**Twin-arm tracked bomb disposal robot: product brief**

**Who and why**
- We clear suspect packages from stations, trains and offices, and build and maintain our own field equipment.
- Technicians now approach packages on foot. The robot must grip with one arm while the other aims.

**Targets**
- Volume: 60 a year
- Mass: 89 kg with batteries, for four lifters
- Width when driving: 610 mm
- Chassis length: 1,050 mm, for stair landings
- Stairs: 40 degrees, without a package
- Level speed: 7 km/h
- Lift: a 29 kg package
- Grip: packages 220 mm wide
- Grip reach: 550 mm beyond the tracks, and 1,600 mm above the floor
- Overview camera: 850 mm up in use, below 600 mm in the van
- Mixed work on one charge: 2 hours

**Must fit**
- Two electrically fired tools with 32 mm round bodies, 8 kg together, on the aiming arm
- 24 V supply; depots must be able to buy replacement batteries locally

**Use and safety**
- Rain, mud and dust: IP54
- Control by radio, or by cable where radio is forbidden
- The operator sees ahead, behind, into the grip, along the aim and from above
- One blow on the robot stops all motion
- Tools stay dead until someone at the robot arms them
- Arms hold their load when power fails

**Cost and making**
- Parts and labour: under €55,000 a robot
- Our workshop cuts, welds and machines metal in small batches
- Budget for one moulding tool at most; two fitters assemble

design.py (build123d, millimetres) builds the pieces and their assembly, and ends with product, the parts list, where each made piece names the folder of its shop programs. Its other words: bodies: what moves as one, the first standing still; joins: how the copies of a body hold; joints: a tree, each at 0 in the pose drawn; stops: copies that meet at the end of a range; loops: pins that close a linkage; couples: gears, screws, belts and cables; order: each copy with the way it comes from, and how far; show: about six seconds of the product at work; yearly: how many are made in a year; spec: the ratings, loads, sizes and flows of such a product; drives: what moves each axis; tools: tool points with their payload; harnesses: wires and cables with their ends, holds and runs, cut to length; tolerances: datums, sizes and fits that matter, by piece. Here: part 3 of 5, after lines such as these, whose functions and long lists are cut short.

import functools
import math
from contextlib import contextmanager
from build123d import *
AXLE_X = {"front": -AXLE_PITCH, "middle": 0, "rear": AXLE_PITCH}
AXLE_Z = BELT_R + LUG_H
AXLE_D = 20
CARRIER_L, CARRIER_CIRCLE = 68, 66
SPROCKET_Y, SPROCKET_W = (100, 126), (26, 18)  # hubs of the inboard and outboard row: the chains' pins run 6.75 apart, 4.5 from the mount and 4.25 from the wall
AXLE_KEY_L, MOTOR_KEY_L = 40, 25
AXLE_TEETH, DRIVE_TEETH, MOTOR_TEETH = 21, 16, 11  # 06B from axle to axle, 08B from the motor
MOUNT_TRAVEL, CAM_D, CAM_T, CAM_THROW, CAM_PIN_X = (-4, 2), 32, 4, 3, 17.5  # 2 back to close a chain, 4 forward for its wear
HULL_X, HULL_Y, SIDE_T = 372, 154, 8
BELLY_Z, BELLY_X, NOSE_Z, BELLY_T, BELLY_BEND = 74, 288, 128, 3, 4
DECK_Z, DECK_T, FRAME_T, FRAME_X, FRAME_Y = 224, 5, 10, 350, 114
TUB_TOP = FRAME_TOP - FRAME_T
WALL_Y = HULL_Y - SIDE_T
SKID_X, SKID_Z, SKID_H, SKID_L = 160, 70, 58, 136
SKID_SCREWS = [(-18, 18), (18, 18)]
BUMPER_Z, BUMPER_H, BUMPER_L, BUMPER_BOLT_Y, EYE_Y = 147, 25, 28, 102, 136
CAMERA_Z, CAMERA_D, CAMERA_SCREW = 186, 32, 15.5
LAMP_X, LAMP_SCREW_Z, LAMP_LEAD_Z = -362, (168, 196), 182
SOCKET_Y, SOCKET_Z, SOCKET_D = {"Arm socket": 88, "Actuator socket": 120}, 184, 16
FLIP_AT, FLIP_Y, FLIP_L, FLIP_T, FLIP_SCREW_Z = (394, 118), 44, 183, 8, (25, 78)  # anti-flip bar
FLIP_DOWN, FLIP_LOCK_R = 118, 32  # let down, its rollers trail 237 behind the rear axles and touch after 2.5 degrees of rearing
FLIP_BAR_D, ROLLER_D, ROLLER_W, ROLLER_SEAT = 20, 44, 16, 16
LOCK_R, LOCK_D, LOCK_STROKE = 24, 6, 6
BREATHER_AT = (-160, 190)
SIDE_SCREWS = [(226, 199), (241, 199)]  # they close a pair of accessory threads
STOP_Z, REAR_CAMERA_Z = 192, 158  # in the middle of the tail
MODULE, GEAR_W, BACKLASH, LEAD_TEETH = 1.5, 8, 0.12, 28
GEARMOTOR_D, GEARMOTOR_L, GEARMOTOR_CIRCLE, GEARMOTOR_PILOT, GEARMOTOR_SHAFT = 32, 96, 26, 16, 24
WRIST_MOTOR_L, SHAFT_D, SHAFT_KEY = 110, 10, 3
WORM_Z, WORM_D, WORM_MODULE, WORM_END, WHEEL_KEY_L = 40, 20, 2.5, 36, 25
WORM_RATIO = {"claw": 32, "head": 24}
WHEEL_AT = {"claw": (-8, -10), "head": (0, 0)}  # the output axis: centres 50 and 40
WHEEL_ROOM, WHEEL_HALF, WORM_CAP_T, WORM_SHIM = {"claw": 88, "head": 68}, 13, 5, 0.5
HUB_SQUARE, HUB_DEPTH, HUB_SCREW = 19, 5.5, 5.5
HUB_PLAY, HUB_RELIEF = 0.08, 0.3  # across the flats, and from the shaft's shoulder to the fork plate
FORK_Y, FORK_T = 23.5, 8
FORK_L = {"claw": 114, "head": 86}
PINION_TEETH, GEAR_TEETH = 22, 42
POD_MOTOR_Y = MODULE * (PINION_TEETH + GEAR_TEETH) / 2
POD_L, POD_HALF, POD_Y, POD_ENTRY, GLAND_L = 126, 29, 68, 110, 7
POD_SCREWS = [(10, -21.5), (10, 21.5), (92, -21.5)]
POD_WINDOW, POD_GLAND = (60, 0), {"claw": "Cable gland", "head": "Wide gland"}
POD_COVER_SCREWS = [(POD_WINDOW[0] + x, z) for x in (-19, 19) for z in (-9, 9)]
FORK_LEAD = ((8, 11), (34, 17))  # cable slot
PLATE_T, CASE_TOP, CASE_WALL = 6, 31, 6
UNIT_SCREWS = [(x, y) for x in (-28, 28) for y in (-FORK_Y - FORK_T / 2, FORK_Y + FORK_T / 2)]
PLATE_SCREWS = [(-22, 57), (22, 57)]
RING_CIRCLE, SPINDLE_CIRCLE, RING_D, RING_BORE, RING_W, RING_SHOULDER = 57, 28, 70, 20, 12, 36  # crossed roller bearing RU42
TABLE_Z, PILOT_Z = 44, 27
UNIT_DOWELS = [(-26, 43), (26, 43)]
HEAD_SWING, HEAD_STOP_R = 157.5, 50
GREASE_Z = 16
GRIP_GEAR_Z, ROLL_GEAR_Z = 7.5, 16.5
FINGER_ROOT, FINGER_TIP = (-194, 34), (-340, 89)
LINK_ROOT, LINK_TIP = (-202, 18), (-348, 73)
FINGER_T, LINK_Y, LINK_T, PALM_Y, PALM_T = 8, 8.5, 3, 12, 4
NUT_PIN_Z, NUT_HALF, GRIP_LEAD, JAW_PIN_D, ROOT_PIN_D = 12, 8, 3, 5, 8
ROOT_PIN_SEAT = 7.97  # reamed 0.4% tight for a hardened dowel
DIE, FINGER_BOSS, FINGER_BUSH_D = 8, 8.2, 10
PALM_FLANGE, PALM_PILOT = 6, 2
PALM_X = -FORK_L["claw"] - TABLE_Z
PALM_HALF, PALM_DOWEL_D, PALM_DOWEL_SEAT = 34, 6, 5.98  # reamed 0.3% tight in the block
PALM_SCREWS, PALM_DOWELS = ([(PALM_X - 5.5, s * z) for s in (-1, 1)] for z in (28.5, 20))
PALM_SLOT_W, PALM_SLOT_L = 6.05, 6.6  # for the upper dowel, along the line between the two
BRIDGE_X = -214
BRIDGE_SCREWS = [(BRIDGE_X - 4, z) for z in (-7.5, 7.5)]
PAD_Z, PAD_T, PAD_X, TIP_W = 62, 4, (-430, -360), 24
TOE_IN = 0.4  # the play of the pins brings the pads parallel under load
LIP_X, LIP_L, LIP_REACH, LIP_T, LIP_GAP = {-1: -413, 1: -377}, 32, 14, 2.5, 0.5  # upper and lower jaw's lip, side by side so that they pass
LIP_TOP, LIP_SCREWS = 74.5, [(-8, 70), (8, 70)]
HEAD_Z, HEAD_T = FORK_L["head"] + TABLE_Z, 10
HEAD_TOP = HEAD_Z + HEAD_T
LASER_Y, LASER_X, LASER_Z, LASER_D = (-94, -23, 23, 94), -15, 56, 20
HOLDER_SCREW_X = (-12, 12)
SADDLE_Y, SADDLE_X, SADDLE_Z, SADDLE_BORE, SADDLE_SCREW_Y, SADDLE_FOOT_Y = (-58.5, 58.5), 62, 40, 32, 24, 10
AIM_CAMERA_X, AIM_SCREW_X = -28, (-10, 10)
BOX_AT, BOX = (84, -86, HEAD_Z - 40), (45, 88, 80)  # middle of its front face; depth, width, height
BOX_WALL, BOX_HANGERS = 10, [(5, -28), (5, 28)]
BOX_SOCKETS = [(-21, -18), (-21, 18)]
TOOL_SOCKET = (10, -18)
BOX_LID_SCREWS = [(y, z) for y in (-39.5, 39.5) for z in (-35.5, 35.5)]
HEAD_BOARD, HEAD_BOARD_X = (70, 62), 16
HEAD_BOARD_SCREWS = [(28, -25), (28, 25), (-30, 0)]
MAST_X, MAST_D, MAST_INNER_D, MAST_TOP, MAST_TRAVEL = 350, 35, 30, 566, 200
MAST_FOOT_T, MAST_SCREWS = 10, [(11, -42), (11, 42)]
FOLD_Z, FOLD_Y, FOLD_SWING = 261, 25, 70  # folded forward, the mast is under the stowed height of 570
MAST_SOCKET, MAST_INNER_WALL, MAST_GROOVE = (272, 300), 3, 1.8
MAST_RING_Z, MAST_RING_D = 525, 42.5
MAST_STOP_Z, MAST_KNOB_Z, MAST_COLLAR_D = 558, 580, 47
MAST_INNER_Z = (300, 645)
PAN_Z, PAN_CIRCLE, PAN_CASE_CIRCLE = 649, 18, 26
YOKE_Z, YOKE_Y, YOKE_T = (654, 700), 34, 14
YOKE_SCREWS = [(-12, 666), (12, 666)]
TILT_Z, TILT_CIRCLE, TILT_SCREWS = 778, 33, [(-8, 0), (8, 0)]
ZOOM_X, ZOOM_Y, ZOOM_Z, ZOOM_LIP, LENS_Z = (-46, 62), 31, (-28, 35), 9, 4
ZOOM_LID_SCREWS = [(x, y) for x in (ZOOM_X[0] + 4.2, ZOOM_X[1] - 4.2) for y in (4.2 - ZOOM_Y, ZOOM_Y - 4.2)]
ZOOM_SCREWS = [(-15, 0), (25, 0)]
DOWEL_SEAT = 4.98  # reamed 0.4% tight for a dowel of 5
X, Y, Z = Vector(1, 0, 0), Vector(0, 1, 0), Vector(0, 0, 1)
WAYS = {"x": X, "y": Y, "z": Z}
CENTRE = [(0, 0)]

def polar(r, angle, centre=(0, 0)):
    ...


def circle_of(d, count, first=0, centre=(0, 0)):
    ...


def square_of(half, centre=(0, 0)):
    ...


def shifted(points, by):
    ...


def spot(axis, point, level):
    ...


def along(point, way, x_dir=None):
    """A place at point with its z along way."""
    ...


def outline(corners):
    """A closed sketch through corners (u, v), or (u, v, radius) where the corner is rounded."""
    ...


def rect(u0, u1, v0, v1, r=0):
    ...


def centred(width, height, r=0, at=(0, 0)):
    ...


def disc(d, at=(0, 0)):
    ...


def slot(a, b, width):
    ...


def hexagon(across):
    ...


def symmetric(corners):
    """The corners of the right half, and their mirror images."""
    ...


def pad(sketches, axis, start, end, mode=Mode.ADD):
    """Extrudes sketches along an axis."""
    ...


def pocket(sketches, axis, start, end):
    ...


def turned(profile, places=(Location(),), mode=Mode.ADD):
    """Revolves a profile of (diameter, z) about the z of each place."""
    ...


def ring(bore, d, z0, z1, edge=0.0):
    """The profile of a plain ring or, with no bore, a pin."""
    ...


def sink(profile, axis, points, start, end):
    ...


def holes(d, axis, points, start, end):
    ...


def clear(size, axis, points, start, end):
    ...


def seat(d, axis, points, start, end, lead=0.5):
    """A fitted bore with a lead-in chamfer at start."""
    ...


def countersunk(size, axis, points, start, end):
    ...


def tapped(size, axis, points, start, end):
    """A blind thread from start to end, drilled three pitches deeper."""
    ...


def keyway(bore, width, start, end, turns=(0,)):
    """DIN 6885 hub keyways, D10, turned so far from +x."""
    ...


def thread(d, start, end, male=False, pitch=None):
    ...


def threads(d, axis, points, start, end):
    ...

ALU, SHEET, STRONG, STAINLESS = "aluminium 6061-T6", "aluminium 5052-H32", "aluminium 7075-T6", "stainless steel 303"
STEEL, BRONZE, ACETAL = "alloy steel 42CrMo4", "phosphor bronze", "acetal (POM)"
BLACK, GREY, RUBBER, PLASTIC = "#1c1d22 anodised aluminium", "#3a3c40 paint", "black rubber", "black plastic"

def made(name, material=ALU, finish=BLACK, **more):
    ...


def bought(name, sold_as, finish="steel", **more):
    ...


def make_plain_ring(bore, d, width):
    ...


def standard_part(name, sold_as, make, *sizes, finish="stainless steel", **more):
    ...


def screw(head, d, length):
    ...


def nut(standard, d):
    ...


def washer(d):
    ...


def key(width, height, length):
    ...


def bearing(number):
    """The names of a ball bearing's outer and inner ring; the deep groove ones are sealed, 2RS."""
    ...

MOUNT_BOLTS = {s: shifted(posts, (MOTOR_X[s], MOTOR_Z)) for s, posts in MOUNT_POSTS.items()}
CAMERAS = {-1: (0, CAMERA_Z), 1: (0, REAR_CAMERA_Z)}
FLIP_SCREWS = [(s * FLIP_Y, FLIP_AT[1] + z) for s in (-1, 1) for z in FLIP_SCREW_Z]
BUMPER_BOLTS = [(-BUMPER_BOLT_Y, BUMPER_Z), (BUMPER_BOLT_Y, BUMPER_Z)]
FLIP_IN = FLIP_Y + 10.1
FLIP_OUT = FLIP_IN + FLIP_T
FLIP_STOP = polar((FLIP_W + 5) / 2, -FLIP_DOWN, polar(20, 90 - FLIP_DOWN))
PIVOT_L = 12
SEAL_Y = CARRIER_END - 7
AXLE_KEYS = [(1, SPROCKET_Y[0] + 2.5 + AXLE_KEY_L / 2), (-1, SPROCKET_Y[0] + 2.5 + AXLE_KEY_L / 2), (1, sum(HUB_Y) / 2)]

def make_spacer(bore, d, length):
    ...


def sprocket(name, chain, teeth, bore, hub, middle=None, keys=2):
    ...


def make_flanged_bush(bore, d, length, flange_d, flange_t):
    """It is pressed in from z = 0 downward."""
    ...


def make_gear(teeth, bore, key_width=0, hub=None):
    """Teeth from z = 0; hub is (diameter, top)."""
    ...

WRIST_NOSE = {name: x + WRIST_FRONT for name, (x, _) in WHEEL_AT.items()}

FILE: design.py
def make_worm(name):
    """z = 0 is the face of the motor plate. The journal there leaves 3.4 of wall over the motor's keyway."""
    length, waist, bore = WORM_END - WRIST_NOSE[name], WORM_END - WHEEL_AT[name][0], SHAFT_D + 0.04
    r, throat = WORM_MODULE * WORM_RATIO[name] / 2, WORM_D - {"claw": 1.3, "head": 0.75}[name]
    with BuildPart() as part:
        turned([(bore, WORM_SHIM), (20, WORM_SHIM), (20, WORM_SHIM + 7), (23, WORM_SHIM + 7), (23, waist - 12), (throat, waist, r), (23, waist + 12),
                (19, waist + 14), (19, length - 9), (15, length - 9), (15, length), (0, length), (0, 18), (bore, 18)])
        keyway(SHAFT_D, SHAFT_KEY, 0, 18)
    return part.part


def make_worm_wheel(name):
    rim = WORM_MODULE * WORM_RATIO[name] - 0.1
    web = [(42, 5), (rim - 18, 5), (rim - 16, 9)] if name == "claw" else [(42, 9)]
    half = [(25, WHEEL_HALF), (30, WHEEL_HALF), (30, WHEEL_HALF - 0.5), (42, WHEEL_HALF - 0.5), *web, (rim, 9)]
    with BuildPart() as part:
        turned(half + [(d, -z) for d, z in reversed(half)])
        keyway(25, 8, -WHEEL_HALF, WHEEL_HALF, (0, 180))
    return part.part


# With 29 kg in the claw its wheel's teeth bear 2.9 kN, 65 MPa on module x width, and 103 MPa at the peak; spun bronze bears 190
for arm_name, worm_ratio in WORM_RATIO.items():
    worm_set = (f"double-enveloping worm reducer set {worm_ratio}:1, centres {WORM_Z - WHEEL_AT[arm_name][1]}: "
                "case-hardened and ground worm, spun bronze wheel 18 wide")
    bought(f"{arm_name.title()} worm", worm_set, material="case-hardening steel 16MnCr5")(functools.partial(make_worm, arm_name))
    bought(f"{arm_name.title()} worm wheel", worm_set, "bronze", material=BRONZE)(functools.partial(make_worm_wheel, arm_name))  # CuSn12Ni2


@made("Wrist shaft", STEEL, "zinc steel")
def make_wrist_shaft():
    """Its square ends drive the fork plates, which are screwed onto its end faces and stay clear of its shoulders."""
    with BuildPart() as part:
        turned(ring(0, 25, HUB_RELIEF - FORK_Y, FORK_Y - HUB_RELIEF))
        pad(centred(HUB_SQUARE - HUB_PLAY, HUB_SQUARE - HUB_PLAY, 3.5), "z", -FORK_Y - HUB_DEPTH, FORK_Y + HUB_DEPTH)
        for side in (-1, 1):
            pocket(centred(8, WHEEL_KEY_L, 4), "x", side * 8.5, side * 13)
            tapped(4, "z", square_of(HUB_SCREW), side * (FORK_Y + HUB_DEPTH), side * (FORK_Y - 6))
    return part.part


# ======== Fork and turning unit

FORK_OUT = FORK_Y + FORK_T
SPINDLE_SCREWS = circle_of(SPINDLE_CIRCLE, 6, 30)
RING_TOP = CASE_TOP + RING_W
HEAD_STOPS = [polar(HEAD_STOP_R, s * (HEAD_SWING + 2 * math.degrees(math.asin(2.5 / HEAD_STOP_R))) - 90) for s in (-1, 1)]


def make_fork_plate(length):
    """The right-hand plate; turned over about x it is the left one."""
    with BuildPart() as part:
        pad(outline([(-length, -33), (-40, -38, 100), (38, -38, 38), (38, 38, 38), (-40, 38, 100), (-length, 33)]), "y", FORK_Y, FORK_OUT)
        pocket(centred(HUB_SQUARE, HUB_SQUARE, 3.3), "y", FORK_Y, FORK_Y + HUB_DEPTH)
        countersunk(4, "y", square_of(HUB_SCREW), FORK_OUT, FORK_Y)
        holes(4, "y", shifted(POD_SCREWS, (-length, 0)), FORK_Y, FORK_OUT)
        pocket(slot(*shifted(FORK_LEAD, (-length, 0)), 9), "y", FORK_Y, FORK_OUT)
        tapped(4, "x", [(y, z) for z, y in UNIT_SCREWS if y > 0], -length, 10.5 - length)
    return part.part


@made("Claw fork plate", STRONG)
def make_claw_fork_plate():
    return make_fork_plate(FORK_L["claw"])


@made("Head fork plate")
def make_head_fork_plate():
    return make_fork_plate(FORK_L["head"])


@made("Motor pod")
def make_motor_pod():
    """The cover of a gearmotor beside a fork plate; x = 0 is the motor's face."""
    with BuildPart() as part:
        pad(outline([(0, -POD_HALF), (POD_L, -POD_HALF, POD_HALF), (POD_L, POD_HALF, POD_HALF), (0, POD_HALF)]), "y", FORK_OUT, POD_Y)
        fillet([e for e in part.edges().group_by(Axis.Y)[-1] if e.center().X > 1], 3)
        pocket(outline([(-1, -17), (POD_L - 6, -17, 16), (POD_L - 6, 25, 24), (18, 25, 6.5), (18, 17), (-1, 17)]), "y", FORK_OUT, POD_Y - GLAND_L)
        pocket(rect(-10, GEARMOTOR_L + 4, -14, 14, 6.5), "y", FORK_OUT, POD_Y - 3)
        clear(4, "y", POD_SCREWS, FORK_OUT, POD_Y)
        holes(7.5, "y", POD_SCREWS, POD_Y - 4, POD_Y)
        holes(10, "y", [(POD_ENTRY, 4)], POD_Y - GLAND_L, POD_Y)
        pocket(centred(28, 16, 6.5, POD_WINDOW), "y", FORK_OUT, POD_Y)
        holes(3, "y", POD_COVER_SCREWS, FORK_OUT, POD_Y)
    return part.part


@made("Pod cover", SHEET)
def make_pod_cover():
    with BuildPart() as part:
        pad(centred(48, 28, 4, POD_WINDOW), "y", POD_Y, POD_Y + 3)
        clear(3, "y", POD_COVER_SCREWS, POD_Y, POD_Y + 3)
    return part.part


GLAND_THREAD = [thread(10, (0, 0, 0), (0, 0, -GLAND_L), True)]


def make_gland(bore):
    with BuildPart() as part:
        turned([(0, -GLAND_L), (10, -GLAND_L), (10, 0), (12.5, 0), (12.5, 10, 2), (0, 10)])
        pad(hexagon(13), "z", 0, 6)
        seat(bore, "z", CENTRE, 10, -GLAND_L, 1.2)
    return part.part


@bought("Cable gland", "cable gland M10 for 4 to 6.5 mm", PLASTIC, material="PA6", threads=GLAND_THREAD)
def make_cable_gland():
    return make_gland(5.6)


@bought("Wide gland", "cable gland M10 for 5 to 7 mm", PLASTIC, material="PA6", threads=GLAND_THREAD)
def make_wide_gland():
    return make_gland(6.5)


@bought("Small gland", "cable gland M10 for 2.5 to 4.5 mm", PLASTIC, material="PA6", threads=GLAND_THREAD)
def make_small_gland():
    return make_gland(4.2)


@bought("Grease cap", "sealing cap 18 for a hole of 10", "stainless steel", material="stainless steel 304")
def make_grease_cap():
    with BuildPart() as part:
        turned([(0, -1.2), (9.95, -1.2), (9.95, 0), (18, 0), (18, 1.5, 1), (0, 1.5)])
    return part.part


@bought("Blanking plug", "blanking plug M10", "stainless steel", material="stainless steel 304", threads=GLAND_THREAD)
def make_blanking_plug():
    with BuildPart() as part:
        turned([(0, -GLAND_L), (10, -GLAND_L), (10, 0), (14, 0), (14, 2, 1), (0, 2)])
        pocket(hexagon(4), "z", -1, 2)
    return part.part


def unit_outline(sides):
    """The gear case, with a lobe on each of the sides that have a motor."""
    end = lambda s: [(37 * s, 34 * s, 20), (POD_HALF * s, POD_Y * s, 6), (-POD_HALF * s, POD_Y * s, 6), (-37 * s, 34 * s, 20)]
    return outline(end(1) + (end(-1) if -1 in sides else [(-37, -37, 10), (37, -37, 10)]))


def make_unit_plate(sides):
    motors = [(0, s * POD_MOTOR_Y) for s in sides]
    with BuildPart() as part:
        pad(unit_outline(sides), "z", 0, PLATE_T)
        seat(GEARMOTOR_PILOT, "z", motors, 0, PLATE_T)
        seat(12, "z", CENTRE, PLATE_T, 0)
        countersunk(3, "z", [p for m in motors for p in circle_of(GEARMOTOR_CIRCLE, 4, 0, m)], PLATE_T, 0)
        clear(4, "z", UNIT_SCREWS, 0, PLATE_T)
        holes(4, "z", [(x, s * y) for x, y in PLATE_SCREWS for s in sides], 0, PLATE_T)
        holes(DOWEL_SEAT, "z", UNIT_DOWELS, 0, PLATE_T)
    return part.part

def make_unit_case(sides, stops=()):
    floor = CASE_TOP - CASE_WALL
    with BuildPart() as part:
        pad(unit_outline(sides), "z", PLATE_T, CASE_TOP)
        pad(disc(RING_D + 3.5) - [disc(RING_D + 0.05), *(disc(13, p) for p in UNIT_SCREWS)], "z", CASE_TOP, CASE_TOP + 2)  # it centres the bearing
        sink([(0, 0), (5.05, 0), (5.05, 8), (0, 9.5)], "z", UNIT_DOWELS, PLATE_T, CASE_TOP)
        for side in sides:
            holes(10, "y", [(0, GREASE_Z)], side * POD_MOTOR_Y, side * POD_Y)
        if stops:
            holes(DOWEL_SEAT, "z", stops, floor, CASE_TOP)
        pocket(disc(68) + [disc(37.2, (0, s * POD_MOTOR_Y)) for s in sides], "z", PLATE_T, floor)
        holes(42, "z", CENTRE, floor, CASE_TOP)
        holes(3, "z", circle_of(RING_CIRCLE, 6), floor, CASE_TOP)
        clear(4, "z", UNIT_SCREWS + [(x, s * y) for x, y in PLATE_SCREWS for s in sides], PLATE_T, CASE_TOP)
    return part.part


@made("Claw motor plate")
def make_claw_motor_plate():
    return make_unit_plate((-1, 1))


@made("Head motor plate")
def make_head_motor_plate():
    return make_unit_plate((1,))


@made("Claw gear case")
def make_claw_gear_case():
    return make_unit_case((-1, 1))


@made("Head gear case")
def make_head_gear_case():
    return make_unit_case((1,), HEAD_STOPS)


ROLLER_BEARING = "sealed crossed roller bearing RU42, 20x70x12, with mounting holes"


@bought("Roller bearing outer", ROLLER_BEARING, "blackened steel", grams=205)
def make_roller_bearing_outer():
    with BuildPart() as part:
        turned([(39.1, 0), (RING_D, 0), (RING_D, RING_W), (39.1, RING_W), (39.1, 8.5), (44.1, 6), (39.1, 3.5)])
        clear(3, "z", circle_of(RING_CIRCLE, 6), 0, RING_W)
        holes(6.5, "z", circle_of(RING_CIRCLE, 6), RING_W - 3.3, RING_W)
    return part.part


@bought("Roller bearing inner", ROLLER_BEARING, "blackened steel", grams=85, threads=threads(3, "z", SPINDLE_SCREWS, 0, RING_W))
def make_roller_bearing_inner():
    with BuildPart() as part:
        turned([(RING_BORE, 0), (39, 0), (39, 3.5), (44, 6), (39, 8.5), (39, RING_W), (RING_BORE, RING_W)])
        holes(3, "z", SPINDLE_SCREWS, 0, RING_W)
    return part.part


@made("Pinion", STEEL, "blackened steel")
def make_pinion():
    """Its hub covers the motor's whole key, which bears 105 MPa at 8 N m."""
    return make_gear(PINION_TEETH, SHAFT_D, SHAFT_KEY, (20, ROLL_GEAR_Z + GEAR_W - GRIP_GEAR_Z))


@made("Spindle gear", STEEL, "blackened steel")
def make_spindle_gear():
    top = CASE_TOP - ROLL_GEAR_Z
    with BuildPart() as part:
        add(make_gear(GEAR_TEETH, RING_BORE, hub=(RING_SHOULDER, top)))
        countersunk(3, "z", SPINDLE_SCREWS, 0, top)
    return part.part


# ======== Claw

JAW_L = math.dist(FINGER_ROOT, FINGER_TIP)
JAW_RISE = FINGER_TIP[1] - FINGER_ROOT[1]
JAW_SHUT = math.asin(JAW_RISE / JAW_L) - math.asin((JAW_RISE - PAD_Z) / JAW_L)
GRIP_RANGE = (BRIDGE_X + NUT_HALF - FINGER_ROOT[0], (FINGER_ROOT[1] - NUT_PIN_Z) * math.tan(JAW_SHUT))  # 250 mm open, and shut


@made("Grip gear", STEEL, "blackened steel")
def make_grip_gear():
    return make_gear(GEAR_TEETH, 10, 3, (18, PILOT_Z - 4 - GRIP_GEAR_Z))


GRIP_SET = "lead screw Tr10x3 with collar and bronze crosshead nut"


@bought("Grip screw", GRIP_SET, material="steel C45")
def make_grip_screw():
    """In the turning unit's frame."""
    bridge, collar = -BRIDGE_X - FORK_L["claw"], PILOT_Z - 4
    with BuildPart() as part:
        turned([(0, 0), (7.95, 0), (7.95, GRIP_GEAR_Z), (10, GRIP_GEAR_Z), (10, collar), (18, collar), (18, PILOT_Z),
                (9.95, PILOT_Z), (9.95, bridge - 0.5), (5.95, bridge - 0.5), (5.95, bridge + 7), (0, bridge + 7)])
        pad(centred(3, 14, 1.5, (0, (GRIP_GEAR_Z + collar) / 2)), "x", 4, 6.2)
    return part.part


@bought("Grip nut", GRIP_SET, "bronze", material=BRONZE)
def make_grip_nut():
    with BuildPart() as part:
        pad(centred(2 * NUT_HALF, 2 * NUT_PIN_Z + 10, 4), "y", -NUT_HALF, NUT_HALF)
        pocket([centred(FINGER_T + 0.4, 14, 0, (0, s * 13.3)) for s in (-1, 1)], "x", -NUT_HALF, NUT_HALF)
        holes(10.05, "x", CENTRE, -NUT_HALF, NUT_HALF)
        holes(DOWEL_SEAT, "y", [(0, -NUT_PIN_Z), (0, NUT_PIN_Z)], -NUT_HALF, NUT_HALF)
    return part.part


@made("Thrust bush", BRONZE, "bronze")
def make_thrust_bush():
    """It centres gear and palm in the bearing. Its end takes the grip screw's 4.5 kN at 27 MPa, and its friction keeps the jaws shut."""
    return make_spacer(10.4, RING_BORE - 0.03, RING_TOP + PALM_PILOT - PILOT_Z - 0.1)


@made("Die block", BRONZE, "bronze")
def make_die_block():
    """It turns on a pin of the nut and slides in a finger's fork, at 35 MPa."""
    with BuildPart() as part:
        pad(centred(DIE, DIE, 1) - disc(JAW_PIN_D + 0.05), "y", -FINGER_T / 2, FINGER_T / 2)
    return part.part


@made("Finger bush", BRONZE, "bronze")
def make_finger_bush():
    return make_spacer(ROOT_PIN_D + 0.06, FINGER_BUSH_D + 0.04, 2 * FINGER_BOSS)


@made("Pilot bush", BRONZE, "bronze")
def make_pilot_bush():
    return make_flanged_bush(8.05, 12, PLATE_T, 16, 1.4)


@made("Palm block", STRONG)
def make_palm_block():
    """Its round flange bears on the inner ring alone."""
    face, screws = -FORK_L["claw"] - RING_TOP, [(y, z) for z, y in SPINDLE_SCREWS]
    with BuildPart() as part:
        pad(centred(2 * PALM_Y, 2 * PALM_HALF, 1), "x", PALM_X - 11, PALM_X)
        pad(disc(RING_SHOULDER), "x", face - PALM_FLANGE, face)
        holes(10.4, "x", CENTRE, PALM_X - 11, face)
        holes(RING_BORE, "x", CENTRE, face - PALM_PILOT, face)
        clear(3, "x", screws, PALM_X - 11, face)
        pocket([disc(6.5 if abs(y) < PALM_Y else 9, (y, z)) for y, z in screws], "x", PALM_X - 11, face - PALM_FLANGE)
        holes(4, "y", PALM_SCREWS, -PALM_Y, PALM_Y)
        holes(PALM_DOWEL_SEAT, "y", PALM_DOWELS, -PALM_Y, PALM_Y)
        pocket([centred(FINGER_T + 2, 20, 2.5, (0, s * (PALM_HALF + 1))) for s in (-1, 1)], "x", PALM_X - 11, PALM_X)  # room for the fingers' heels
    return part.part


@made("Palm plate", STRONG)
def make_palm_plate():
    """Two hardened dowels, one in a hole and one across a slot, take grip and payload: 2.5 kN each, 88 MPa in shear and 104 on the plate. The screws only hold it on."""
    half = [(PALM_X - 9, 9, 3), (PALM_X - 6, 14.5, 1), (PALM_X - 0.5, 14.5), (PALM_X - 0.5, PALM_HALF, 2), (-171, PALM_HALF, 4), (-180, 16, 3), (-186, 22, 3), (-186, 42, 7.5), (-202, 42, 7.5), (-210, 18, 10), (BRIDGE_X - 8, 13, 3)]
    both = lambda points: points + [(p[0], -p[1], *p[2:]) for p in reversed(points)]
    with BuildPart() as part:
        pad(outline(both(half)), "y", -PALM_T / 2, PALM_T / 2)
        holes(ROOT_PIN_SEAT, "y", both([FINGER_ROOT]), -PALM_T, PALM_T)
        holes(JAW_PIN_D, "y", both([LINK_ROOT]), -PALM_T, PALM_T)
        clear(4, "y", PALM_SCREWS, -PALM_T, PALM_T)
        holes(PALM_DOWEL_D, "y", PALM_DOWELS[:1], -PALM_T, PALM_T)
        pocket(centred(PALM_SLOT_W, PALM_SLOT_L, PALM_SLOT_W / 2, PALM_DOWELS[1]), "y", -PALM_T, PALM_T)
        clear(3, "y", BRIDGE_SCREWS, -PALM_T, PALM_T)
    return part.part


@made("Palm bridge", BRONZE, "bronze")
def make_palm_bridge():
    """It carries the screw's tip, and stops the nut when the jaws are fully open."""
    with BuildPart() as part:
        pad(centred(2 * PALM_Y, 24), "x", BRIDGE_X - 8, BRIDGE_X)
        seat(6, "x", CENTRE, BRIDGE_X, BRIDGE_X - 8)
        holes(3, "y", BRIDGE_SCREWS, -PALM_Y, PALM_Y)
    return part.part


@made("Finger", STRONG)
def make_finger():
    """The driven link of a jaw; its forked tail straddles a die block, and its wide root takes the load when the claw lies on its side."""
    x, gap = FINGER_ROOT[0], DIE / 2 + 0.05
    tail = [(x + 10.5, 9, 1.5), (x + gap, 7.2), (x + gap, 19, 4), (x - gap, 19, 4), (x - gap, 7.2), (x - 10.5, 9, 1.5)]  # the slot ends in a full round
    with BuildPart() as part:
        pad(outline([(-346, 83, 5.5), (-346, 95, 5.5), (-290, 97, 300), (-208, 90, 20), (-179, 66, 50), (-168, 33, 6), (-174, 29, 4), *tail,
                     (-204, 34, 20), (-208, 60, 30), (-224, 79, 16), (-290, 85, 300)]), "y", -FINGER_T / 2, FINGER_T / 2)
        pad(disc(16, FINGER_ROOT), "y", -FINGER_BOSS, FINGER_BOSS)
        pocket(outline([(-206, 82, 2.5), (-184, 62, 30), (-175, 39, 3), (-186, 40, 3), (-196, 52, 10)]), "y", -FINGER_T, FINGER_T)
        holes(FINGER_BUSH_D, "y", [FINGER_ROOT], -FINGER_BOSS, FINGER_BOSS)
        holes(JAW_PIN_D + 0.05, "y", [FINGER_TIP], -FINGER_T, FINGER_T)
        holes(5.5, "y", [(-322, 90), (-298, 90.5), (-273, 89.5), (-248, 87.5), (-223, 85)], -FINGER_T, FINGER_T)
    return part.part


@made("Finger link", STRONG)
def make_finger_link():
    """Two of these keep each tip parallel."""
    with BuildPart() as part:
        pad(outline([(-354, 67, 5.5), (-354, 79, 5.5), (-262, 79, 80), (-220, 68, 40), (-206, 47, 10), (-208, 32, 5), (-195, 25, 6), (-195, 12, 6),
                     (-209, 12, 5), (-238, 63, 80)]), "y", -LINK_T / 2, LINK_T / 2)
        pocket([slot((-245, 67.5), (-231, 60.5), 6), slot((-221, 54), (-215, 43), 6)], "y", -LINK_T, LINK_T)
        holes(JAW_PIN_D + 0.05, "y", [LINK_ROOT], -LINK_T, LINK_T)
        holes(JAW_PIN_D, "y", [LINK_TIP], -LINK_T, LINK_T)
        holes(5.5, "y", [(x, 72.8) for x in (-328, -302, -276)], -LINK_T, LINK_T)
    return part.part


@made("Finger tip", ALU, "#b8924a anodised aluminium")
def make_finger_tip():
    face, half = lambda x: (x, PAD_Z + PAD_T + (x - PAD_X[0]) * math.tan(math.radians(TOE_IN))), TIP_W / 2
    with BuildPart() as part:
        pad(outline([face(-432), (-432, 73, 2), (-385, 77, 40), (-352, 96, 8), (-333, 96, 5), (-333, 80, 3), (*face(-341), 3)]), "y", -half, half)
        for side in (-1, 1):
            pocket(rect(-356, -330, 60, 100), "y", side * (LINK_Y - 0.2), side * half)
            tapped(3, "y", shifted(LIP_SCREWS, (LIP_X[side], 0)), side * half, side * (half - 6.5))
        pocket(rect(-352, -320, -FINGER_T / 2 - 0.2, FINGER_T / 2 + 0.2, 3.5), "z", 77, 100)
        holes(DOWEL_SEAT, "y", [FINGER_TIP], -half, half)
        holes(JAW_PIN_D + 0.05, "y", [LINK_TIP], -half, half)
    return part.part


@made("Grip pad", "rubber NR", RUBBER)
def make_grip_pad():
    """Origin on its toe; cross slots give it a tread."""
    length = PAD_X[1] - PAD_X[0]
    with BuildPart() as part:
        pad(rect(0, length, -TIP_W / 2, TIP_W / 2, 2), "z", 0, PAD_T)
        pocket([slot((x, -6), (x, 6), 4) for x in range(10, length, 10)], "z", 0, PAD_T)
    return part.part


@made("Tip lip", "stainless steel 304", "stainless steel")
def make_tip_lip():
    """It carries a package from below, and clears the other jaw's tip as they shut. Half of 29 kg at its edge bends it to 120 MPa."""
    root, edge = PAD_Z + PAD_T, PAD_Z - LIP_REACH
    with BuildPart() as part:
        pad(outline([(0, LIP_TOP), (0, root), (LIP_GAP, root), (LIP_GAP, edge + 4), (LIP_T - 0.8, edge), (LIP_T, edge), (LIP_T, LIP_TOP)]), "x", -LIP_L / 2, LIP_L / 2)
        countersunk(3, "y", LIP_SCREWS, LIP_T, 0)
    return part.part


def make_dowel(d, length):
    with BuildPart() as part:
        turned(ring(0, d, 0, length, 0.1 * d))
    return part.part


def dowel(d, length):
    return standard_part(f"Dowel {d}x{length}", f"ISO2338 {d}x{length}", make_dowel, d, length)


def hard_dowel(d, length):
    return standard_part(f"Hard dowel {d}x{length}", f"hardened dowel pin ISO 8734 {d}x{length}", make_dowel, d, length, material="stainless steel 420")


# ======== Aiming head

HOLDER_SCREWS = [(LASER_X + x, y) for y in LASER_Y for x in HOLDER_SCREW_X]
SADDLE_SCREWS = [(SADDLE_X, y + s * SADDLE_FOOT_Y) for y in SADDLE_Y for s in (-1, 1)]
AIM_SCREWS = [(AIM_CAMERA_X + x, y) for y in SADDLE_Y for x in AIM_SCREW_X]
TABLE_SCREWS = [(x, y) for x, y in SPINDLE_SCREWS if abs(x) > 1]  # the four that a driver reaches between the laser holders


@made("Head plate")
def make_head_plate():
    with BuildPart() as part:
        pad(outline([(-48, -108, 6), (40, -108, 10), (60, -124, 10), (96, -124, 6), (96, 94, 10), (40, 94, 10), (20, 108, 10), (-48, 108, 6)]), "z", HEAD_Z, HEAD_TOP)
        holes(16, "z", CENTRE, HEAD_Z, HEAD_TOP)
        holes(DOWEL_SEAT, "z", [(0, -HEAD_STOP_R)], HEAD_Z, HEAD_TOP)
        pocket([rect(16, 44, -96, -44, 8), rect(16, 44, 44, 82, 8)], "z", HEAD_Z, HEAD_TOP)
        countersunk(3, "z", TABLE_SCREWS, HEAD_TOP, HEAD_Z)
        countersunk(4, "z", HOLDER_SCREWS + AIM_SCREWS, HEAD_Z, HEAD_TOP)
        countersunk(6, "z", SADDLE_SCREWS, HEAD_Z, HEAD_TOP)
        clear(4, "z", shifted(BOX_HANGERS, BOX_AT), HEAD_Z, HEAD_TOP)
    return part.part


@made("Head hub")
def make_head_hub():
    """It centres gear and head plate on the bearing, lifts the plate off the outer ring, and carries the gland that shuts the gear case."""
    pilot, top = RING_BORE - 0.03, TABLE_Z + HEAD_T
    with BuildPart() as part:
        turned([(14, PILOT_Z), (pilot - 1, PILOT_Z), (pilot, PILOT_Z + 0.5), (pilot, RING_TOP), (RING_SHOULDER, RING_TOP), (RING_SHOULDER, TABLE_Z),
                (15.95, TABLE_Z), (15.95, top), (0, top), (0, RING_TOP - 2), (14, RING_TOP - 2)])
        holes(10, "z", CENTRE, PILOT_Z, top)
        clear(3, "z", TABLE_SCREWS, RING_TOP, TABLE_Z)
    return part.part


@made("Laser holder")
def make_laser_holder():
    with BuildPart() as part:
        pad(outline(symmetric([(12.5, 0), (12.5, LASER_Z + 14, 10.5)])), "x", -20, 20)
        seat(LASER_D, "x", [(0, LASER_Z)], -20, 20)
        tapped(4, "z", [(x, 0) for x in HOLDER_SCREW_X], 0, 12)
        holes(4, "z", CENTRE, LASER_Z, LASER_Z + 14)
    return part.part


@bought("Aiming laser", "sealed green aiming laser 12 V 1 W", "#262a33 paint", grams=95)
def make_aiming_laser():
    d = LASER_D - 0.05
    with BuildPart() as part:
        turned([(0, -42), (12, -42), (12, -34), (d, -32), (d, 68), (18, 72), (18, 78), (22, 84), (22, 120, 1.5), (14, 120), (14, 116), (0, 116)])
    return part.part


@bought("Aiming camera", "sealed aiming camera with LED lamp 12 V 3 W", "aluminium", grams=70, threads=threads(4, "z", [(x, 0) for x in AIM_SCREW_X], 0, 7.5))
def make_aiming_camera():
    with BuildPart() as part:
        pad(rect(-19, 19, 0, 22, 4), "x", -18, 18)
        turned([(0, 0), (16, 0), (16, 6), (12, 6), (12, 4), (0, 4)], [along((-18, y, 11), -X) for y in (-9, 9)])
        holes(4, "z", [(x, 0) for x in AIM_SCREW_X], 0, 7.5)
    return part.part


@made("Tool saddle")
def make_tool_saddle():
    """The lower half of a clamp for a tool of 32 mm; the tools are not part of the robot."""
    with BuildPart() as part:
        pad(outline(symmetric([(20, 0), (32, 14, 4), (32, SADDLE_Z)])) - disc(SADDLE_BORE, (0, SADDLE_Z + 0.5)), "x", -10, 10)
        tapped(6, "z", [(0, -SADDLE_FOOT_Y), (0, SADDLE_FOOT_Y)], 0, 12)
        tapped(8, "z", [(0, -SADDLE_SCREW_Y), (0, SADDLE_SCREW_Y)], SADDLE_Z, SADDLE_Z - 15)
    return part.part


SADDLE_CAP_H = 13


@made("Saddle cap")
def make_saddle_cap():
    with BuildPart() as part:
        pad(outline(symmetric([(32, 0), (32, SADDLE_CAP_H), (14.5, SADDLE_CAP_H, 4.2), (10.5, 21, 8)])) - disc(SADDLE_BORE, (0, -0.5)), "x", -10, 10)
        clear(8, "z", [(0, -SADDLE_SCREW_Y), (0, SADDLE_SCREW_Y)], 0, SADDLE_CAP_H)
    return part.part


@made("Junction box")
def make_junction_box():
    depth, width, height = BOX
    with BuildPart() as part:
        pad(centred(width, height, 2), "x", 0, depth)
        pocket(centred(width - 8, height - 8, 11), "x", BOX_WALL, depth)
        holes(20.5, "x", BOX_SOCKETS, 0, BOX_WALL)
        holes(12.5, "x", [TOOL_SOCKET], 0, BOX_WALL)
        pocket([centred(5, 2, 0, (x, -width / 2)) for x in (12, 22, 32)], "z", -height / 2, height / 2)
        tapped(3, "x", BOX_LID_SCREWS, depth, depth - 7)
        tapped(3, "x", HEAD_BOARD_SCREWS, BOX_WALL, BOX_WALL - 5.5)
        tapped(4, "z", BOX_HANGERS, height / 2, height / 2 - 7.5)
    return part.part


@made("Junction lid")
def make_junction_lid():
    with BuildPart() as part:
        pad(centred(*BOX[1:], 2), "x", BOX[0], BOX[0] + 3)
        clear(3, "x", BOX_LID_SCREWS, BOX[0], BOX[0] + 3)
    return part.part


@made("Head board", "FR4", "green")
def make_head_board():
    with BuildPart() as part:
        pad(centred(*HEAD_BOARD, 8), "z", 0, 1.6)
        holes(3.2, "z", HEAD_BOARD_SCREWS, 0, 1.6)
    return part.part


@bought("Head socket", "sealed round board socket, 8 poles, M20 coupling", "blackened steel", grams=22, threads=[thread(20, (0, 0, 0), (0, 0, 12), True, 1)])
def make_head_socket(d=20):
    with BuildPart() as part:
        turned([(0, -HEAD_BOARD_X), (d - 4, -HEAD_BOARD_X), (d - 4, -BOX_WALL - 3), (d + 5, -BOX_WALL - 3), (d + 5, -BOX_WALL), (d, -BOX_WALL), (d, 12), (0, 12)])
    return part.part


@bought("Tool socket", "sealed board socket M12, 4 poles, 4 A, with cap", "blackened steel", grams=12, threads=[thread(12, (0, 0, 0), (0, 0, 12), True, 1)])
def make_tool_socket():
    return make_head_socket(12)


PLUG_L = 58


@bought("Head plug", "sealed round cable plug, 8 poles, M20 coupling", "#262a33 paint", grams=45, threads=[thread(20, (0, 0, 4), (0, 0, 12), pitch=1)])
def make_head_plug():
    with BuildPart() as part:
        turned([(20, 4), (28, 4), (28, 18), (24, 19), (24, 42), (26, 43), (26, 50), (14, PLUG_L), (0, PLUG_L), (0, 12), (20, 12)])
    return part.part


CLAW_CAMERA_AT, CAMERA_EAR = (0, -53), 5


@bought("Claw camera", "sealed claw camera with LED lamp 12 V 2 W and M5 socket", "#262a33 paint", grams=40)
def make_claw_camera():
    """Its ears lie under two screws of the gear case."""
    ears = [(x, -y - CLAW_CAMERA_AT[1]) for x, y in PLATE_SCREWS]
    with BuildPart() as part:
        pad(slot(*ears, 10), "z", 0, CAMERA_EAR)
        pad(centred(32, 22, 5), "z", 0, 12)
        sink([(0, 0), (13, 0), (8, 2), (0, 2)], "z", [(-7.5, 0), (7.5, 0)], 12, 0)
        clear(4, "z", ears, 0, CAMERA_EAR)
    return part.part


# ======== Mast; heights count from the floor


MAST_LOW = DECK_Z + MAST_FOOT_T
FOLD_OUT = FOLD_Y + 0.1 + FLIP_T
RING_SCREWS = [("x", 1), ("y", -1), ("y", 1)]


@made("Mast foot")
def make_mast_foot():
    """A fork that the mast folds in; the cable leaves the hull through a gland in its floor."""
    top, toe = FOLD_Z + LOCK_R + 10, MAST_SCREWS[1][1] + 10
    with BuildPart() as part:
        pad(outline(symmetric([(toe, DECK_Z), (toe, MAST_LOW), (FOLD_OUT, MAST_LOW), (FOLD_OUT, top), (FOLD_OUT - FLIP_T, top), (FOLD_OUT - FLIP_T, MAST_LOW)])), "x", -22, 22)
        holes(8.1, "y", [(0, FOLD_Z)], -FOLD_OUT, FOLD_OUT)
        holes(10, "y", [(0, FOLD_Z + LOCK_R)], 0, FOLD_OUT)
        holes(10, "z", CENTRE, DECK_Z, MAST_LOW)
        clear(8, "z", MAST_SCREWS, DECK_Z, MAST_LOW)
    return part.part


@made("Mast knuckle")
def make_mast_knuckle():
    """Origin on its pivot. It has a hole for the lock pin with the mast up, and another with the mast folded. Its heel lands on the foot when the mast is upright."""
    heel, low, top = (z - FOLD_Z for z in (MAST_LOW, *MAST_SOCKET))
    with BuildPart() as part:
        pad(outline([(-22, top, 2), (-22, 6, 4), (-12, -12, 10), (6, heel), (20, heel, 2), (30, 0, 6), (30, 18, 8), (22, top, 2)]), "y", -FOLD_Y, FOLD_Y)
        pocket(centred(80, 20), "z", heel, low - 3)
        holes(MAST_D + 0.3, "z", CENTRE, low, top)
        holes(MAST_D - 4, "z", CENTRE, low - 3, low)
        holes(6, "y", CENTRE, -FOLD_Y, FOLD_Y)
        for side in (-1, 1):
            holes(8.1, "y", CENTRE, side * FOLD_Y, side * (FOLD_OUT + 0.1 - PIVOT_L))
        holes(LOCK_D + 0.1, "y", [polar(LOCK_R, 90 - a) for a in (0, FOLD_SWING)], FOLD_Y - LOCK_STROKE, FOLD_Y)
    return part.part


@made("Mast tube")
def make_mast_tube():
    with BuildPart() as part:
        turned(ring(MAST_D - 4, MAST_D, MAST_SOCKET[0], MAST_TOP))
        holes(6.2, "x", [(0, MAST_STOP_Z)], 0, -MAST_D)
        for axis, side in RING_SCREWS:
            clear(4, axis, [(0, MAST_RING_Z)], 0, side * MAST_D)
    return part.part


@made("Mast ring")
def make_mast_ring():
    """Its screws steady the slide in the tube."""
    with BuildPart() as part:
        turned(ring(MAST_D + 0.3, MAST_RING_D, MAST_RING_Z - 6, MAST_RING_Z + 6, 1))
        for axis, side in RING_SCREWS:
            holes(4, axis, [(0, MAST_RING_Z)], 0, side * MAST_D)
    return part.part


@made("Mast collar")
def make_mast_collar():
    low, top, d = MAST_TOP - 18, MAST_TOP + 26, MAST_COLLAR_D
    with BuildPart() as part:
        turned([(MAST_D + 1.3, low), (d - 2, low), (d, low + 1), (d, top - 3), (d - 6, top), (MAST_INNER_D + 1.3, top), (MAST_INNER_D + 0.3, top - 0.5),
                (MAST_INNER_D + 0.3, MAST_TOP), (MAST_D + 0.3, MAST_TOP), (MAST_D + 0.3, low + 0.5)])
        holes(6, "x", [(0, MAST_STOP_Z)], 0, -d)
        holes(8, "x", [(0, MAST_KNOB_Z)], 0, d)
    return part.part


@made("Mast slide")
def make_mast_slide():
    """A screw in its groove stops it at both ends and keeps it from turning."""
    with BuildPart() as part:
        turned(ring(MAST_INNER_D - 2 * MAST_INNER_WALL, MAST_INNER_D, *MAST_INNER_Z))
        pocket(slot((0, MAST_STOP_Z - MAST_TRAVEL + 0.1), (0, MAST_STOP_Z - 0.1), 6.2), "x", MAST_GROOVE - MAST_INNER_D / 2, -MAST_D)
        clear(4, "x", [(0, MAST_INNER_Z[1] - 7)], 0, MAST_D)
    return part.part


@made("Mast cap")
def make_mast_cap():
    top, plug = MAST_INNER_Z[1], MAST_INNER_D - 2 * MAST_INNER_WALL - 0.35
    with BuildPart() as part:
        turned([(10, top - 12), (plug - 1, top - 12), (plug, top - 11.5), (plug, top), (MAST_INNER_D + 2, top), (MAST_INNER_D + 2, PAN_Z), (10, PAN_Z)])
        clear(3, "z", circle_of(PAN_CIRCLE, 3, 60), top - 12, PAN_Z)
        holes(4, "x", [(0, top - 7)], 0, MAST_D)
    return part.part


PAN_SERVO = "hollow-shaft servo actuator 12 V 1.5 N m with CAN driver and 6-way slip ring"


@bought("Pan servo", PAN_SERVO, "black paint", grams=130, threads=threads(3, "z", circle_of(PAN_CASE_CIRCLE, 3, 60), 45, 38))
def make_pan_servo():
    with BuildPart() as part:
        turned([(26.1, 6), (35.9, 6), (35.9, 45), (0, 45), (0, 22), (26.1, 22)])
        holes(3, "z", circle_of(PAN_CASE_CIRCLE, 3, 60), 38, 45)
    return part.part


@bought("Pan servo output", PAN_SERVO, grams=40, threads=threads(3, "z", circle_of(PAN_CIRCLE, 3, 60), 0, 6))
def make_pan_servo_output():
    with BuildPart() as part:
        turned(ring(0, 26, 0, 22))
        holes(3, "z", circle_of(PAN_CIRCLE, 3, 60), 0, 6)
    return part.part


@made("Pan block")
def make_pan_block():
    with BuildPart() as part:
        pad(outline(symmetric([(22, YOKE_Z[0], 1), (22, YOKE_Z[1], 5)])), "y", -YOKE_Y, YOKE_Y)
        seat(36, "z", CENTRE, YOKE_Z[0], PAN_Z + 45)
        holes(12, "z", CENTRE, *YOKE_Z)
        countersunk(3, "z", circle_of(PAN_CASE_CIRCLE, 3, 60), YOKE_Z[1], PAN_Z + 45)
        for side in (-1, 1):
            tapped(4, "y", YOKE_SCREWS, side * YOKE_Y, side * (YOKE_Y - 9))
    return part.part


def camera_arm():
    """y = 0 is its inner face."""
    pad(outline(symmetric([(20, YOKE_Z[0]), (20, TILT_Z + 20, 20)])), "y", 0, YOKE_T)
    clear(4, "y", YOKE_SCREWS, 0, YOKE_T)


@made("Servo arm")
def make_servo_arm():
    with BuildPart() as part:
        camera_arm()
        seat(26, "y", [(0, TILT_Z)], 0, 11)
        clear(3, "y", shifted(TILT_SCREWS, (0, TILT_Z)), 0, YOKE_T)
        pocket(slot((0, YOKE_Z[1] + 4), (0, TILT_Z), 9), "y", 0, 9)  # cable way
    return part.part


@made("Idler arm")
def make_idler_arm():
    with BuildPart() as part:
        camera_arm()
        seat(12, "y", [(0, TILT_Z)], 0, YOKE_T)
    return part.part


TILT_SERVO = "hollow-shaft pancake servo actuator 12 V 1 N m with CAN driver and wires led through"


@bought("Tilt servo", TILT_SERVO, "black paint", grams=35, threads=threads(3, "z", TILT_SCREWS, 14, 8))
def make_tilt_servo():
    with BuildPart() as part:
        turned([(10.1, 2.6), (25.9, 2.6), (25.9, 14), (0, 14), (0, 12), (10.1, 12)])
        holes(3, "z", TILT_SCREWS, 8, 14)
    return part.part


@bought("Tilt servo output", TILT_SERVO, "blackened steel", grams=18)
def make_tilt_servo_output():
    with BuildPart() as part:
        turned([(0, 0), (41, 0), (41, 2.5), (10, 2.5), (10, 12), (0, 12)])
        countersunk(3, "z", circle_of(TILT_CIRCLE, 4), 2.5, 0)
    return part.part


@made("Camera housing")
def make_camera_housing():
    """Origin on the tilt axis."""
    with BuildPart() as part:
        pad(rect(*ZOOM_X, -ZOOM_Y, ZOOM_Y, 3), "z", *ZOOM_Z)
        pad(rect(ZOOM_X[0] - ZOOM_LIP, 0, -ZOOM_Y, ZOOM_Y, 3), "z", ZOOM_Z[0], ZOOM_Z[0] + 4)
        pocket(rect(ZOOM_X[0] + 4, ZOOM_X[1] - 4, 4 - ZOOM_Y, ZOOM_Y - 4, 10.5), "z", ZOOM_Z[0] + 4, ZOOM_Z[1])
        holes(30, "x", [(0, LENS_Z)], ZOOM_X[0], 0)
        holes(40.2, "x", [(0, LENS_Z)], ZOOM_X[0], ZOOM_X[0] + 2)
        holes(3, "y", circle_of(TILT_CIRCLE, 4), -ZOOM_Y, 0)
        holes(14, "y", CENTRE, -ZOOM_Y, 0)
        seat(8, "y", CENTRE, ZOOM_Y, 0, 0.3)
        tapped(3, "z", ZOOM_LID_SCREWS, ZOOM_Z[1], ZOOM_Z[1] - 7)
        countersunk(3, "z", ZOOM_SCREWS, ZOOM_Z[0], 0)
    return part.part


@made("Camera lid")
def make_camera_lid():
    """It stands out in front as a sun shade."""
    with BuildPart() as part:
        pad(rect(ZOOM_X[0] - ZOOM_LIP, ZOOM_X[1], -ZOOM_Y, ZOOM_Y, 3), "z", ZOOM_Z[1], ZOOM_Z[1] + 4)
        countersunk(3, "z", ZOOM_LID_SCREWS, ZOOM_Z[1] + 4, ZOOM_Z[1])
    return part.part


@made("Lens ring")
def make_lens_ring():
    with BuildPart() as part:
        turned([(40.4, 0), (48, 0), (48, 4), (46, 5), (38, 5), (36, 4), (36, 1.1), (40.4, 1.1)])
    return part.part


@bought("Camera window", "glass disc 40x3", "clear", material="glass")
def make_camera_window():
    return make_plain_ring(0, 40, 3)


@bought("Zoom camera", "block camera 12 V 4 W, 36x zoom", "aluminium", grams=230, threads=threads(3, "z", ZOOM_SCREWS, ZOOM_Z[0] + 4, ZOOM_Z[0] + 10))
def make_zoom_camera():
    floor = ZOOM_Z[0] + 4
    with BuildPart() as part:
        pad(rect(-18, 18, floor, 26, 2), "x", -30, 36)
        turned([(0, 0), (32, 0), (32, 10), (26, 10), (20, 6), (0, 6)], [along((-30, 0, LENS_Z), -X)])
        holes(3, "z", ZOOM_SCREWS, floor, floor + 6)
    return part.part


# ======== Assembly: the functions below place every copy, in the order in which it is fitted
# Every screw gets threadlocker, and those that pierce the hull get sealant under the head; neither is drawn
# Dowels listed as pressed are m6 in H7 and get retaining compound

PLACES, BODIES, JOINS, JOINTS, LOOPS, COUPLES, STOPS, DRIVES, TOOLS = {}, {"chassis": []}, [], [], [], [], [], [], []
ORDER = []
BENCHES = [ORDER]
NAMED, SITES = {}, {}  # copies and frames that the wiring refers to


def numbers(vector):
    return [round(v, 4) + 0.0 for v in vector]


class Site:
    """A frame on one body. Points and ways are given in that frame."""

    def __init__(self, body, frame=Location(), in_hull=False):
        self.body, self.frame, self.in_hull = body, frame, in_hull

    @property
    def inside(self):
        """The same frame, for pieces that are first lowered into the hull."""
        return Site(self.body, self.frame, True)

    def at(self, place=Location(), body=None):
        return Site(body or self.body, self.frame * place)

    def point(self, *point):
        return numbers((self.frame * Pos(Vector(*point))).position)

    def way(self, way):
        return numbers((self.frame * Pos(Vector(way).normalized())).position - self.frame.position)

    def copy(self, piece, place=Location()):
        PLACES.setdefault(piece, []).append(self.frame * place)
        name = f"{piece}-{len(PLACES[piece])}"
        BODIES.setdefault(self.body, []).append(name)
        return name

    def step(self, names, way=None, travel=40, **how):
        if self.in_hull:
            last = PLACES[names[0].rpartition("-")[0]][-len(names):]
            middle = sum((place.position for place in last), Vector()) / len(last)
            how["path"] = [numbers(Vector(self.way(way)) * 2 * travel), numbers((-0.15 * middle.X, -0.18 * middle.Y, 0)), [0, 0, 170]]
        elif way is not None:
            how |= {"from": self.way(way), "travel": travel}
        BENCHES[-1].append({"put": list(names), **how})
        return names

    def put(self, piece, place=Location(), way=None, travel=40, **joins):
        """One copy in a step of its own; press=, weld=, glue= name the copies that it is joined to."""
        name = self.step([self.copy(piece, place)], way, travel)[0]
        for kind, others in joins.items():
            JOINS.extend([name, other, kind] for other in ([others] if isinstance(others, str) else others))
        return name

    def several(self, piece, places, way, travel=40):
        return self.step([self.copy(piece, place) for place in places], way, travel)

    def fasten(self, piece, axis, points, level, side):
        """Screws, nuts or washers that bear on the face at level, and come from that side."""
        way = WAYS[axis] * side
        length = int(piece.rpartition("x")[2]) if "screw" in piece else 12
        return self.several(piece, [along(spot(axis, p, level), way) for p in points], way, length + 2)

    def joint(self, name, moves, axis, at=(0, 0, 0), kind="hinge", **more):
        JOINTS.append({"name": name, "type": kind, "on": self.body, "moves": moves, "at": self.point(*at), "axis": self.way(axis), **more})

    def pin(self, other, at, **more):
        LOOPS.append({"between": [self.body, other], "at": self.point(*at), "axis": self.way(Y), **more})

    def bearing(self, number, place, turning, way, travel=30, housing=None, shaft=None):
        outer, inner = bearing(number)
        rings = self.step([self.copy(outer, place), self.at(body=turning).copy(inner, place)], way, travel)
        JOINS.extend([r, seat_of, "press"] for r, seat_of in zip(rings, (housing, shaft)) if seat_of)
        return rings

    @contextmanager
    def bench(self, name, way=None, travel=60, **how):
        """What is put within is built aside, and then fitted as one."""
        BENCHES.append([])
        yield
        steps = BENCHES.pop()
        BENCHES[-1].append({"group": name, "steps": steps})
        self.step([f"@{name}"], way, travel, **how)


def bed(copies, on):
    JOINS.extend([copy, on, "glue"] for copy in copies)


def couple(follows, drive, between, **how):
    COUPLES.append({"follows": follows, "drive": drive, "between": between, **how})


def drive(joint, by, rated, peak, speed, **more):
    DRIVES.append({"joint": joint, "by": list(by), "rated": rated, "peak": peak, "speed": speed, "brake": True, **more})


CHASSIS = Site("chassis")
SIDES, SIDE_NUMBER = {-1: "left", 1: "right"}, {-1: 1, 1: 2}


def about_z(side):
    """Turns a right-hand piece round for the left."""
    return Rot(0, 0, 90 - 90 * side)


def about_x(side):
    return Rot(90 - 90 * side, 0, 0)

def fit_hull():
    # Screws through the hull's sides and ends go in wet with thread sealant, which is not drawn
    c = CHASSIS
    belly = c.put("Belly")
    sides = [c.put(f"{hand.title()} hull side", Pos(0, s * (HULL_Y - SIDE_T / 2), 0), Y * s, weld=belly) for s, hand in SIDES.items()]  # TIG
    c.put("Top frame", Pos(0, 0, TUB_TOP), Z, weld=sides + [belly])
    for s, wall in zip(SIDES, sides):
        NAMED[f"{SIDES[s]} wall"] = wall
        for point in shifted(MOUNT_BOLTS[s], (CAM_PIN_X, 0)):
            c.put(dowel(5, 12), along(spot("y", point, s * WALL_Y), Y * s), Y * s, 14, press=wall)
        c.fasten("Breather", "y", [BREATHER_AT], s * HULL_Y, s)
        c.fasten(screw("Button", 5, 12), "y", SIDE_SCREWS, s * HULL_Y, s)
        c.several("Skid block", [Pos(x, s * HULL_Y, SKID_Z) * about_z(s) for x in (-SKID_X, SKID_X)], Y * s)
        c.inside.fasten(screw("Button", 8, 30), "y", [p for x in (-SKID_X, SKID_X) for p in shifted(SKID_SCREWS, (x, SKID_Z))], s * WALL_Y, -s)
        bed([c.put("Drive lamp", Pos(LAMP_X, s * HULL_Y, LAMP_LEAD_Z) * about_x(s), Y * s)], wall)
        c.inside.fasten(screw("Button", 4, 16), "y", [(LAMP_X, z) for z in LAMP_SCREW_Z], s * WALL_Y, -s)
    c.put("Bumper", Pos(-HULL_X, 0, BUMPER_Z), -X)
    c.fasten(screw("Button", 8, 40), "x", BUMPER_BOLTS, -HULL_X - BUMPER_L, -1)
    c.fasten(nut("ISO4032", 8), "x", BUMPER_BOLTS, BELLY_T - HULL_X, 1)
    c.several("Eye bolt", [along((-HULL_X - BUMPER_L, s * EYE_Y, BUMPER_Z), -X) for s in SIDES], -X, 16)
    c.fasten("Stop switch", "x", [(0, STOP_Z)], HULL_X, 1)
    c.put(nut("ISO4035", 16), along((HULL_X - BELLY_T, 0, STOP_Z), -X, Y), -X)
    c.fasten("Stop button", "x", [(0, STOP_Z)], HULL_X, 1)
    for end, at in CAMERAS.items():
        bed([c.put("Drive camera", along(spot("x", at, end * (HULL_X - BELLY_T)), X * end), X * -end)], belly)
        c.fasten(screw("Button", 3, 8), "x", square_of(CAMERA_SCREW, at), end * HULL_X, end)
    for socket, y in SOCKET_Y.items():
        for s in SIDES:
            c.fasten(socket, "x", [(s * y, SOCKET_Z)], HULL_X, 1)
            c.inside.fasten(nut("ISO4035", 16), "x", [(s * y, SOCKET_Z)], HULL_X - BELLY_T, -1)


def fit_flip_bar():
    pivot = CHASSIS.at(Pos(FLIP_AT[0], 0, FLIP_AT[1]))
    bar = pivot.at(body="anti-flip bar")
    blocks = pivot.several("Flip block", [Pos(0, s * FLIP_Y, 0) for s in SIDES], X)
    CHASSIS.inside.fasten(washer(6), "x", FLIP_SCREWS, HULL_X - BELLY_T, -1)
    CHASSIS.inside.fasten(screw("Button", 6, 16), "x", FLIP_SCREWS, HULL_X - BELLY_T - 1.6, -1)
    for s, block in zip(SIDES, blocks):
        stop = pivot.put(hard_dowel(5, 24), along(spot("y", FLIP_STOP, s * FLIP_OUT), Y * -s), Y * s, 20, press=block)
    rollers = []
    with bar.bench("anti-flip bar", Z, 140):
        bar.put("Flip bar", along((0, 0, FLIP_L), Y))
        for s, hand in SIDES.items():
            roller, face = f"{hand} flip roller", (0, s * (FLIP_IN - 0.2), FLIP_L)
            bar.at(body=roller).put("Flip roller", along(face, Y * -s), Y * s)
            rollers.append((roller, (0, s * (FLIP_IN - ROLLER_W / 2), FLIP_L)))
            arm = bar.put("Flip arm", Pos(0, s * (FLIP_IN + FLIP_T / 2), 0), Y * s)
            bar.fasten(screw("Button", 8, 20), "y", [(0, FLIP_L)], s * FLIP_OUT, s)
    for s, hand in SIDES.items():
        pivot.put("Pivot screw", along((0, s * (FLIP_OUT + 0.1), 0), Y * s), Y * s, 28)
        lock, place = bar.at(body=f"{hand} lock"), along((0, s * FLIP_OUT, FLIP_LOCK_R), Y * s)
        plunger = bar.step([bar.copy("Plunger body", place), lock.copy("Plunger pin", place)], Y * s)
        bar.joint(lock.body, lock.body, Y * s, (0, s * FLIP_OUT, FLIP_LOCK_R), "slide", range=[0, LOCK_STROKE], holds_by=plunger)
    pivot.joint(bar.body, bar.body, Y, range=[0, FLIP_DOWN], after={f"{hand} lock": LOCK_STROKE for hand in SIDES.values()},
                holds_by=[plunger[1], blocks[1]])
    for roller, at in rollers:
        bar.joint(roller, roller, Y, at)
    STOPS.append({"joint": bar.body, "at": FLIP_DOWN, "between": [arm, stop]})


def fit_axle(side, where):
    """One stub axle in its carrier; returns its sprockets by chain."""
    name = f"{SIDES[side]} {where} wheel"
    fixed = CHASSIS.at(along((AXLE_X[where], 0, AXLE_Z), Y * side))
    axle = SITES[name] = fixed.at(Rot(0, 0, {"front": 18, "middle": 24, "rear": 20}[where]), name)
    with fixed.bench(f"{SIDES[side]} {where} axle", Z):
        carrier = fixed.put("Bearing carrier")
        rings = [fixed.bearing("6004", Pos(0, 0, SEAL_Y - 12), name, Z, housing=carrier)]
        axle.put("Bearing spacer", Pos(0, 0, WALL_Y + 12), -Z, 70)
        rings.append(fixed.bearing("6004", Pos(0, 0, WALL_Y), name, -Z, housing=carrier))
        fixed.put("Axle seal", Pos(0, 0, SEAL_Y), Z, press=carrier)
        axle.put("Axle", way=Z, travel=120, press=[inner for _, inner in rings])
        axle.put("Sprocket shim", Pos(0, 0, SPROCKET_Y[1] + SPROCKET_W[1]), -Z)
        for s, at in AXLE_KEYS:
            axle.put(key(6, 6, AXLE_KEY_L), about_z(s) * Pos(AXLE_D / 2 - 3.5, 0, at), X * s, 10)
    fixed.fasten(screw("Cap", 5, 16), "z", circle_of(CARRIER_CIRCLE, 4, 45), HULL_Y + 8, 1)
    bed([carrier], NAMED[f"{SIDES[side]} wall"])
    outer = "Sprocket spacer" if where == "front" else sprocket("Axle", "06B", AXLE_TEETH, AXLE_D, SPROCKET_W[1])
    inner = ("Drive", "08B", DRIVE_TEETH) if where == "rear" else ("Front", "06B", AXLE_TEETH)
    outboard = axle.inside.put(outer, Pos(0, 0, SPROCKET_Y[1]), -Z, 25)
    inboard = axle.inside.put(sprocket(*inner, AXLE_D, SPROCKET_W[0]), Pos(0, 0, SPROCKET_Y[0]), -Z, 15)
    axle.fasten(washer(8), "z", CENTRE, SPROCKET_Y[0], -1)
    axle.fasten(screw("Button", 8, 16), "z", CENTRE, SPROCKET_Y[0] - 2, -1)
    CHASSIS.joint(name, name, -Y, (AXLE_X[where], side * (WALL_Y + 6), AXLE_Z))
    return inboard, outboard
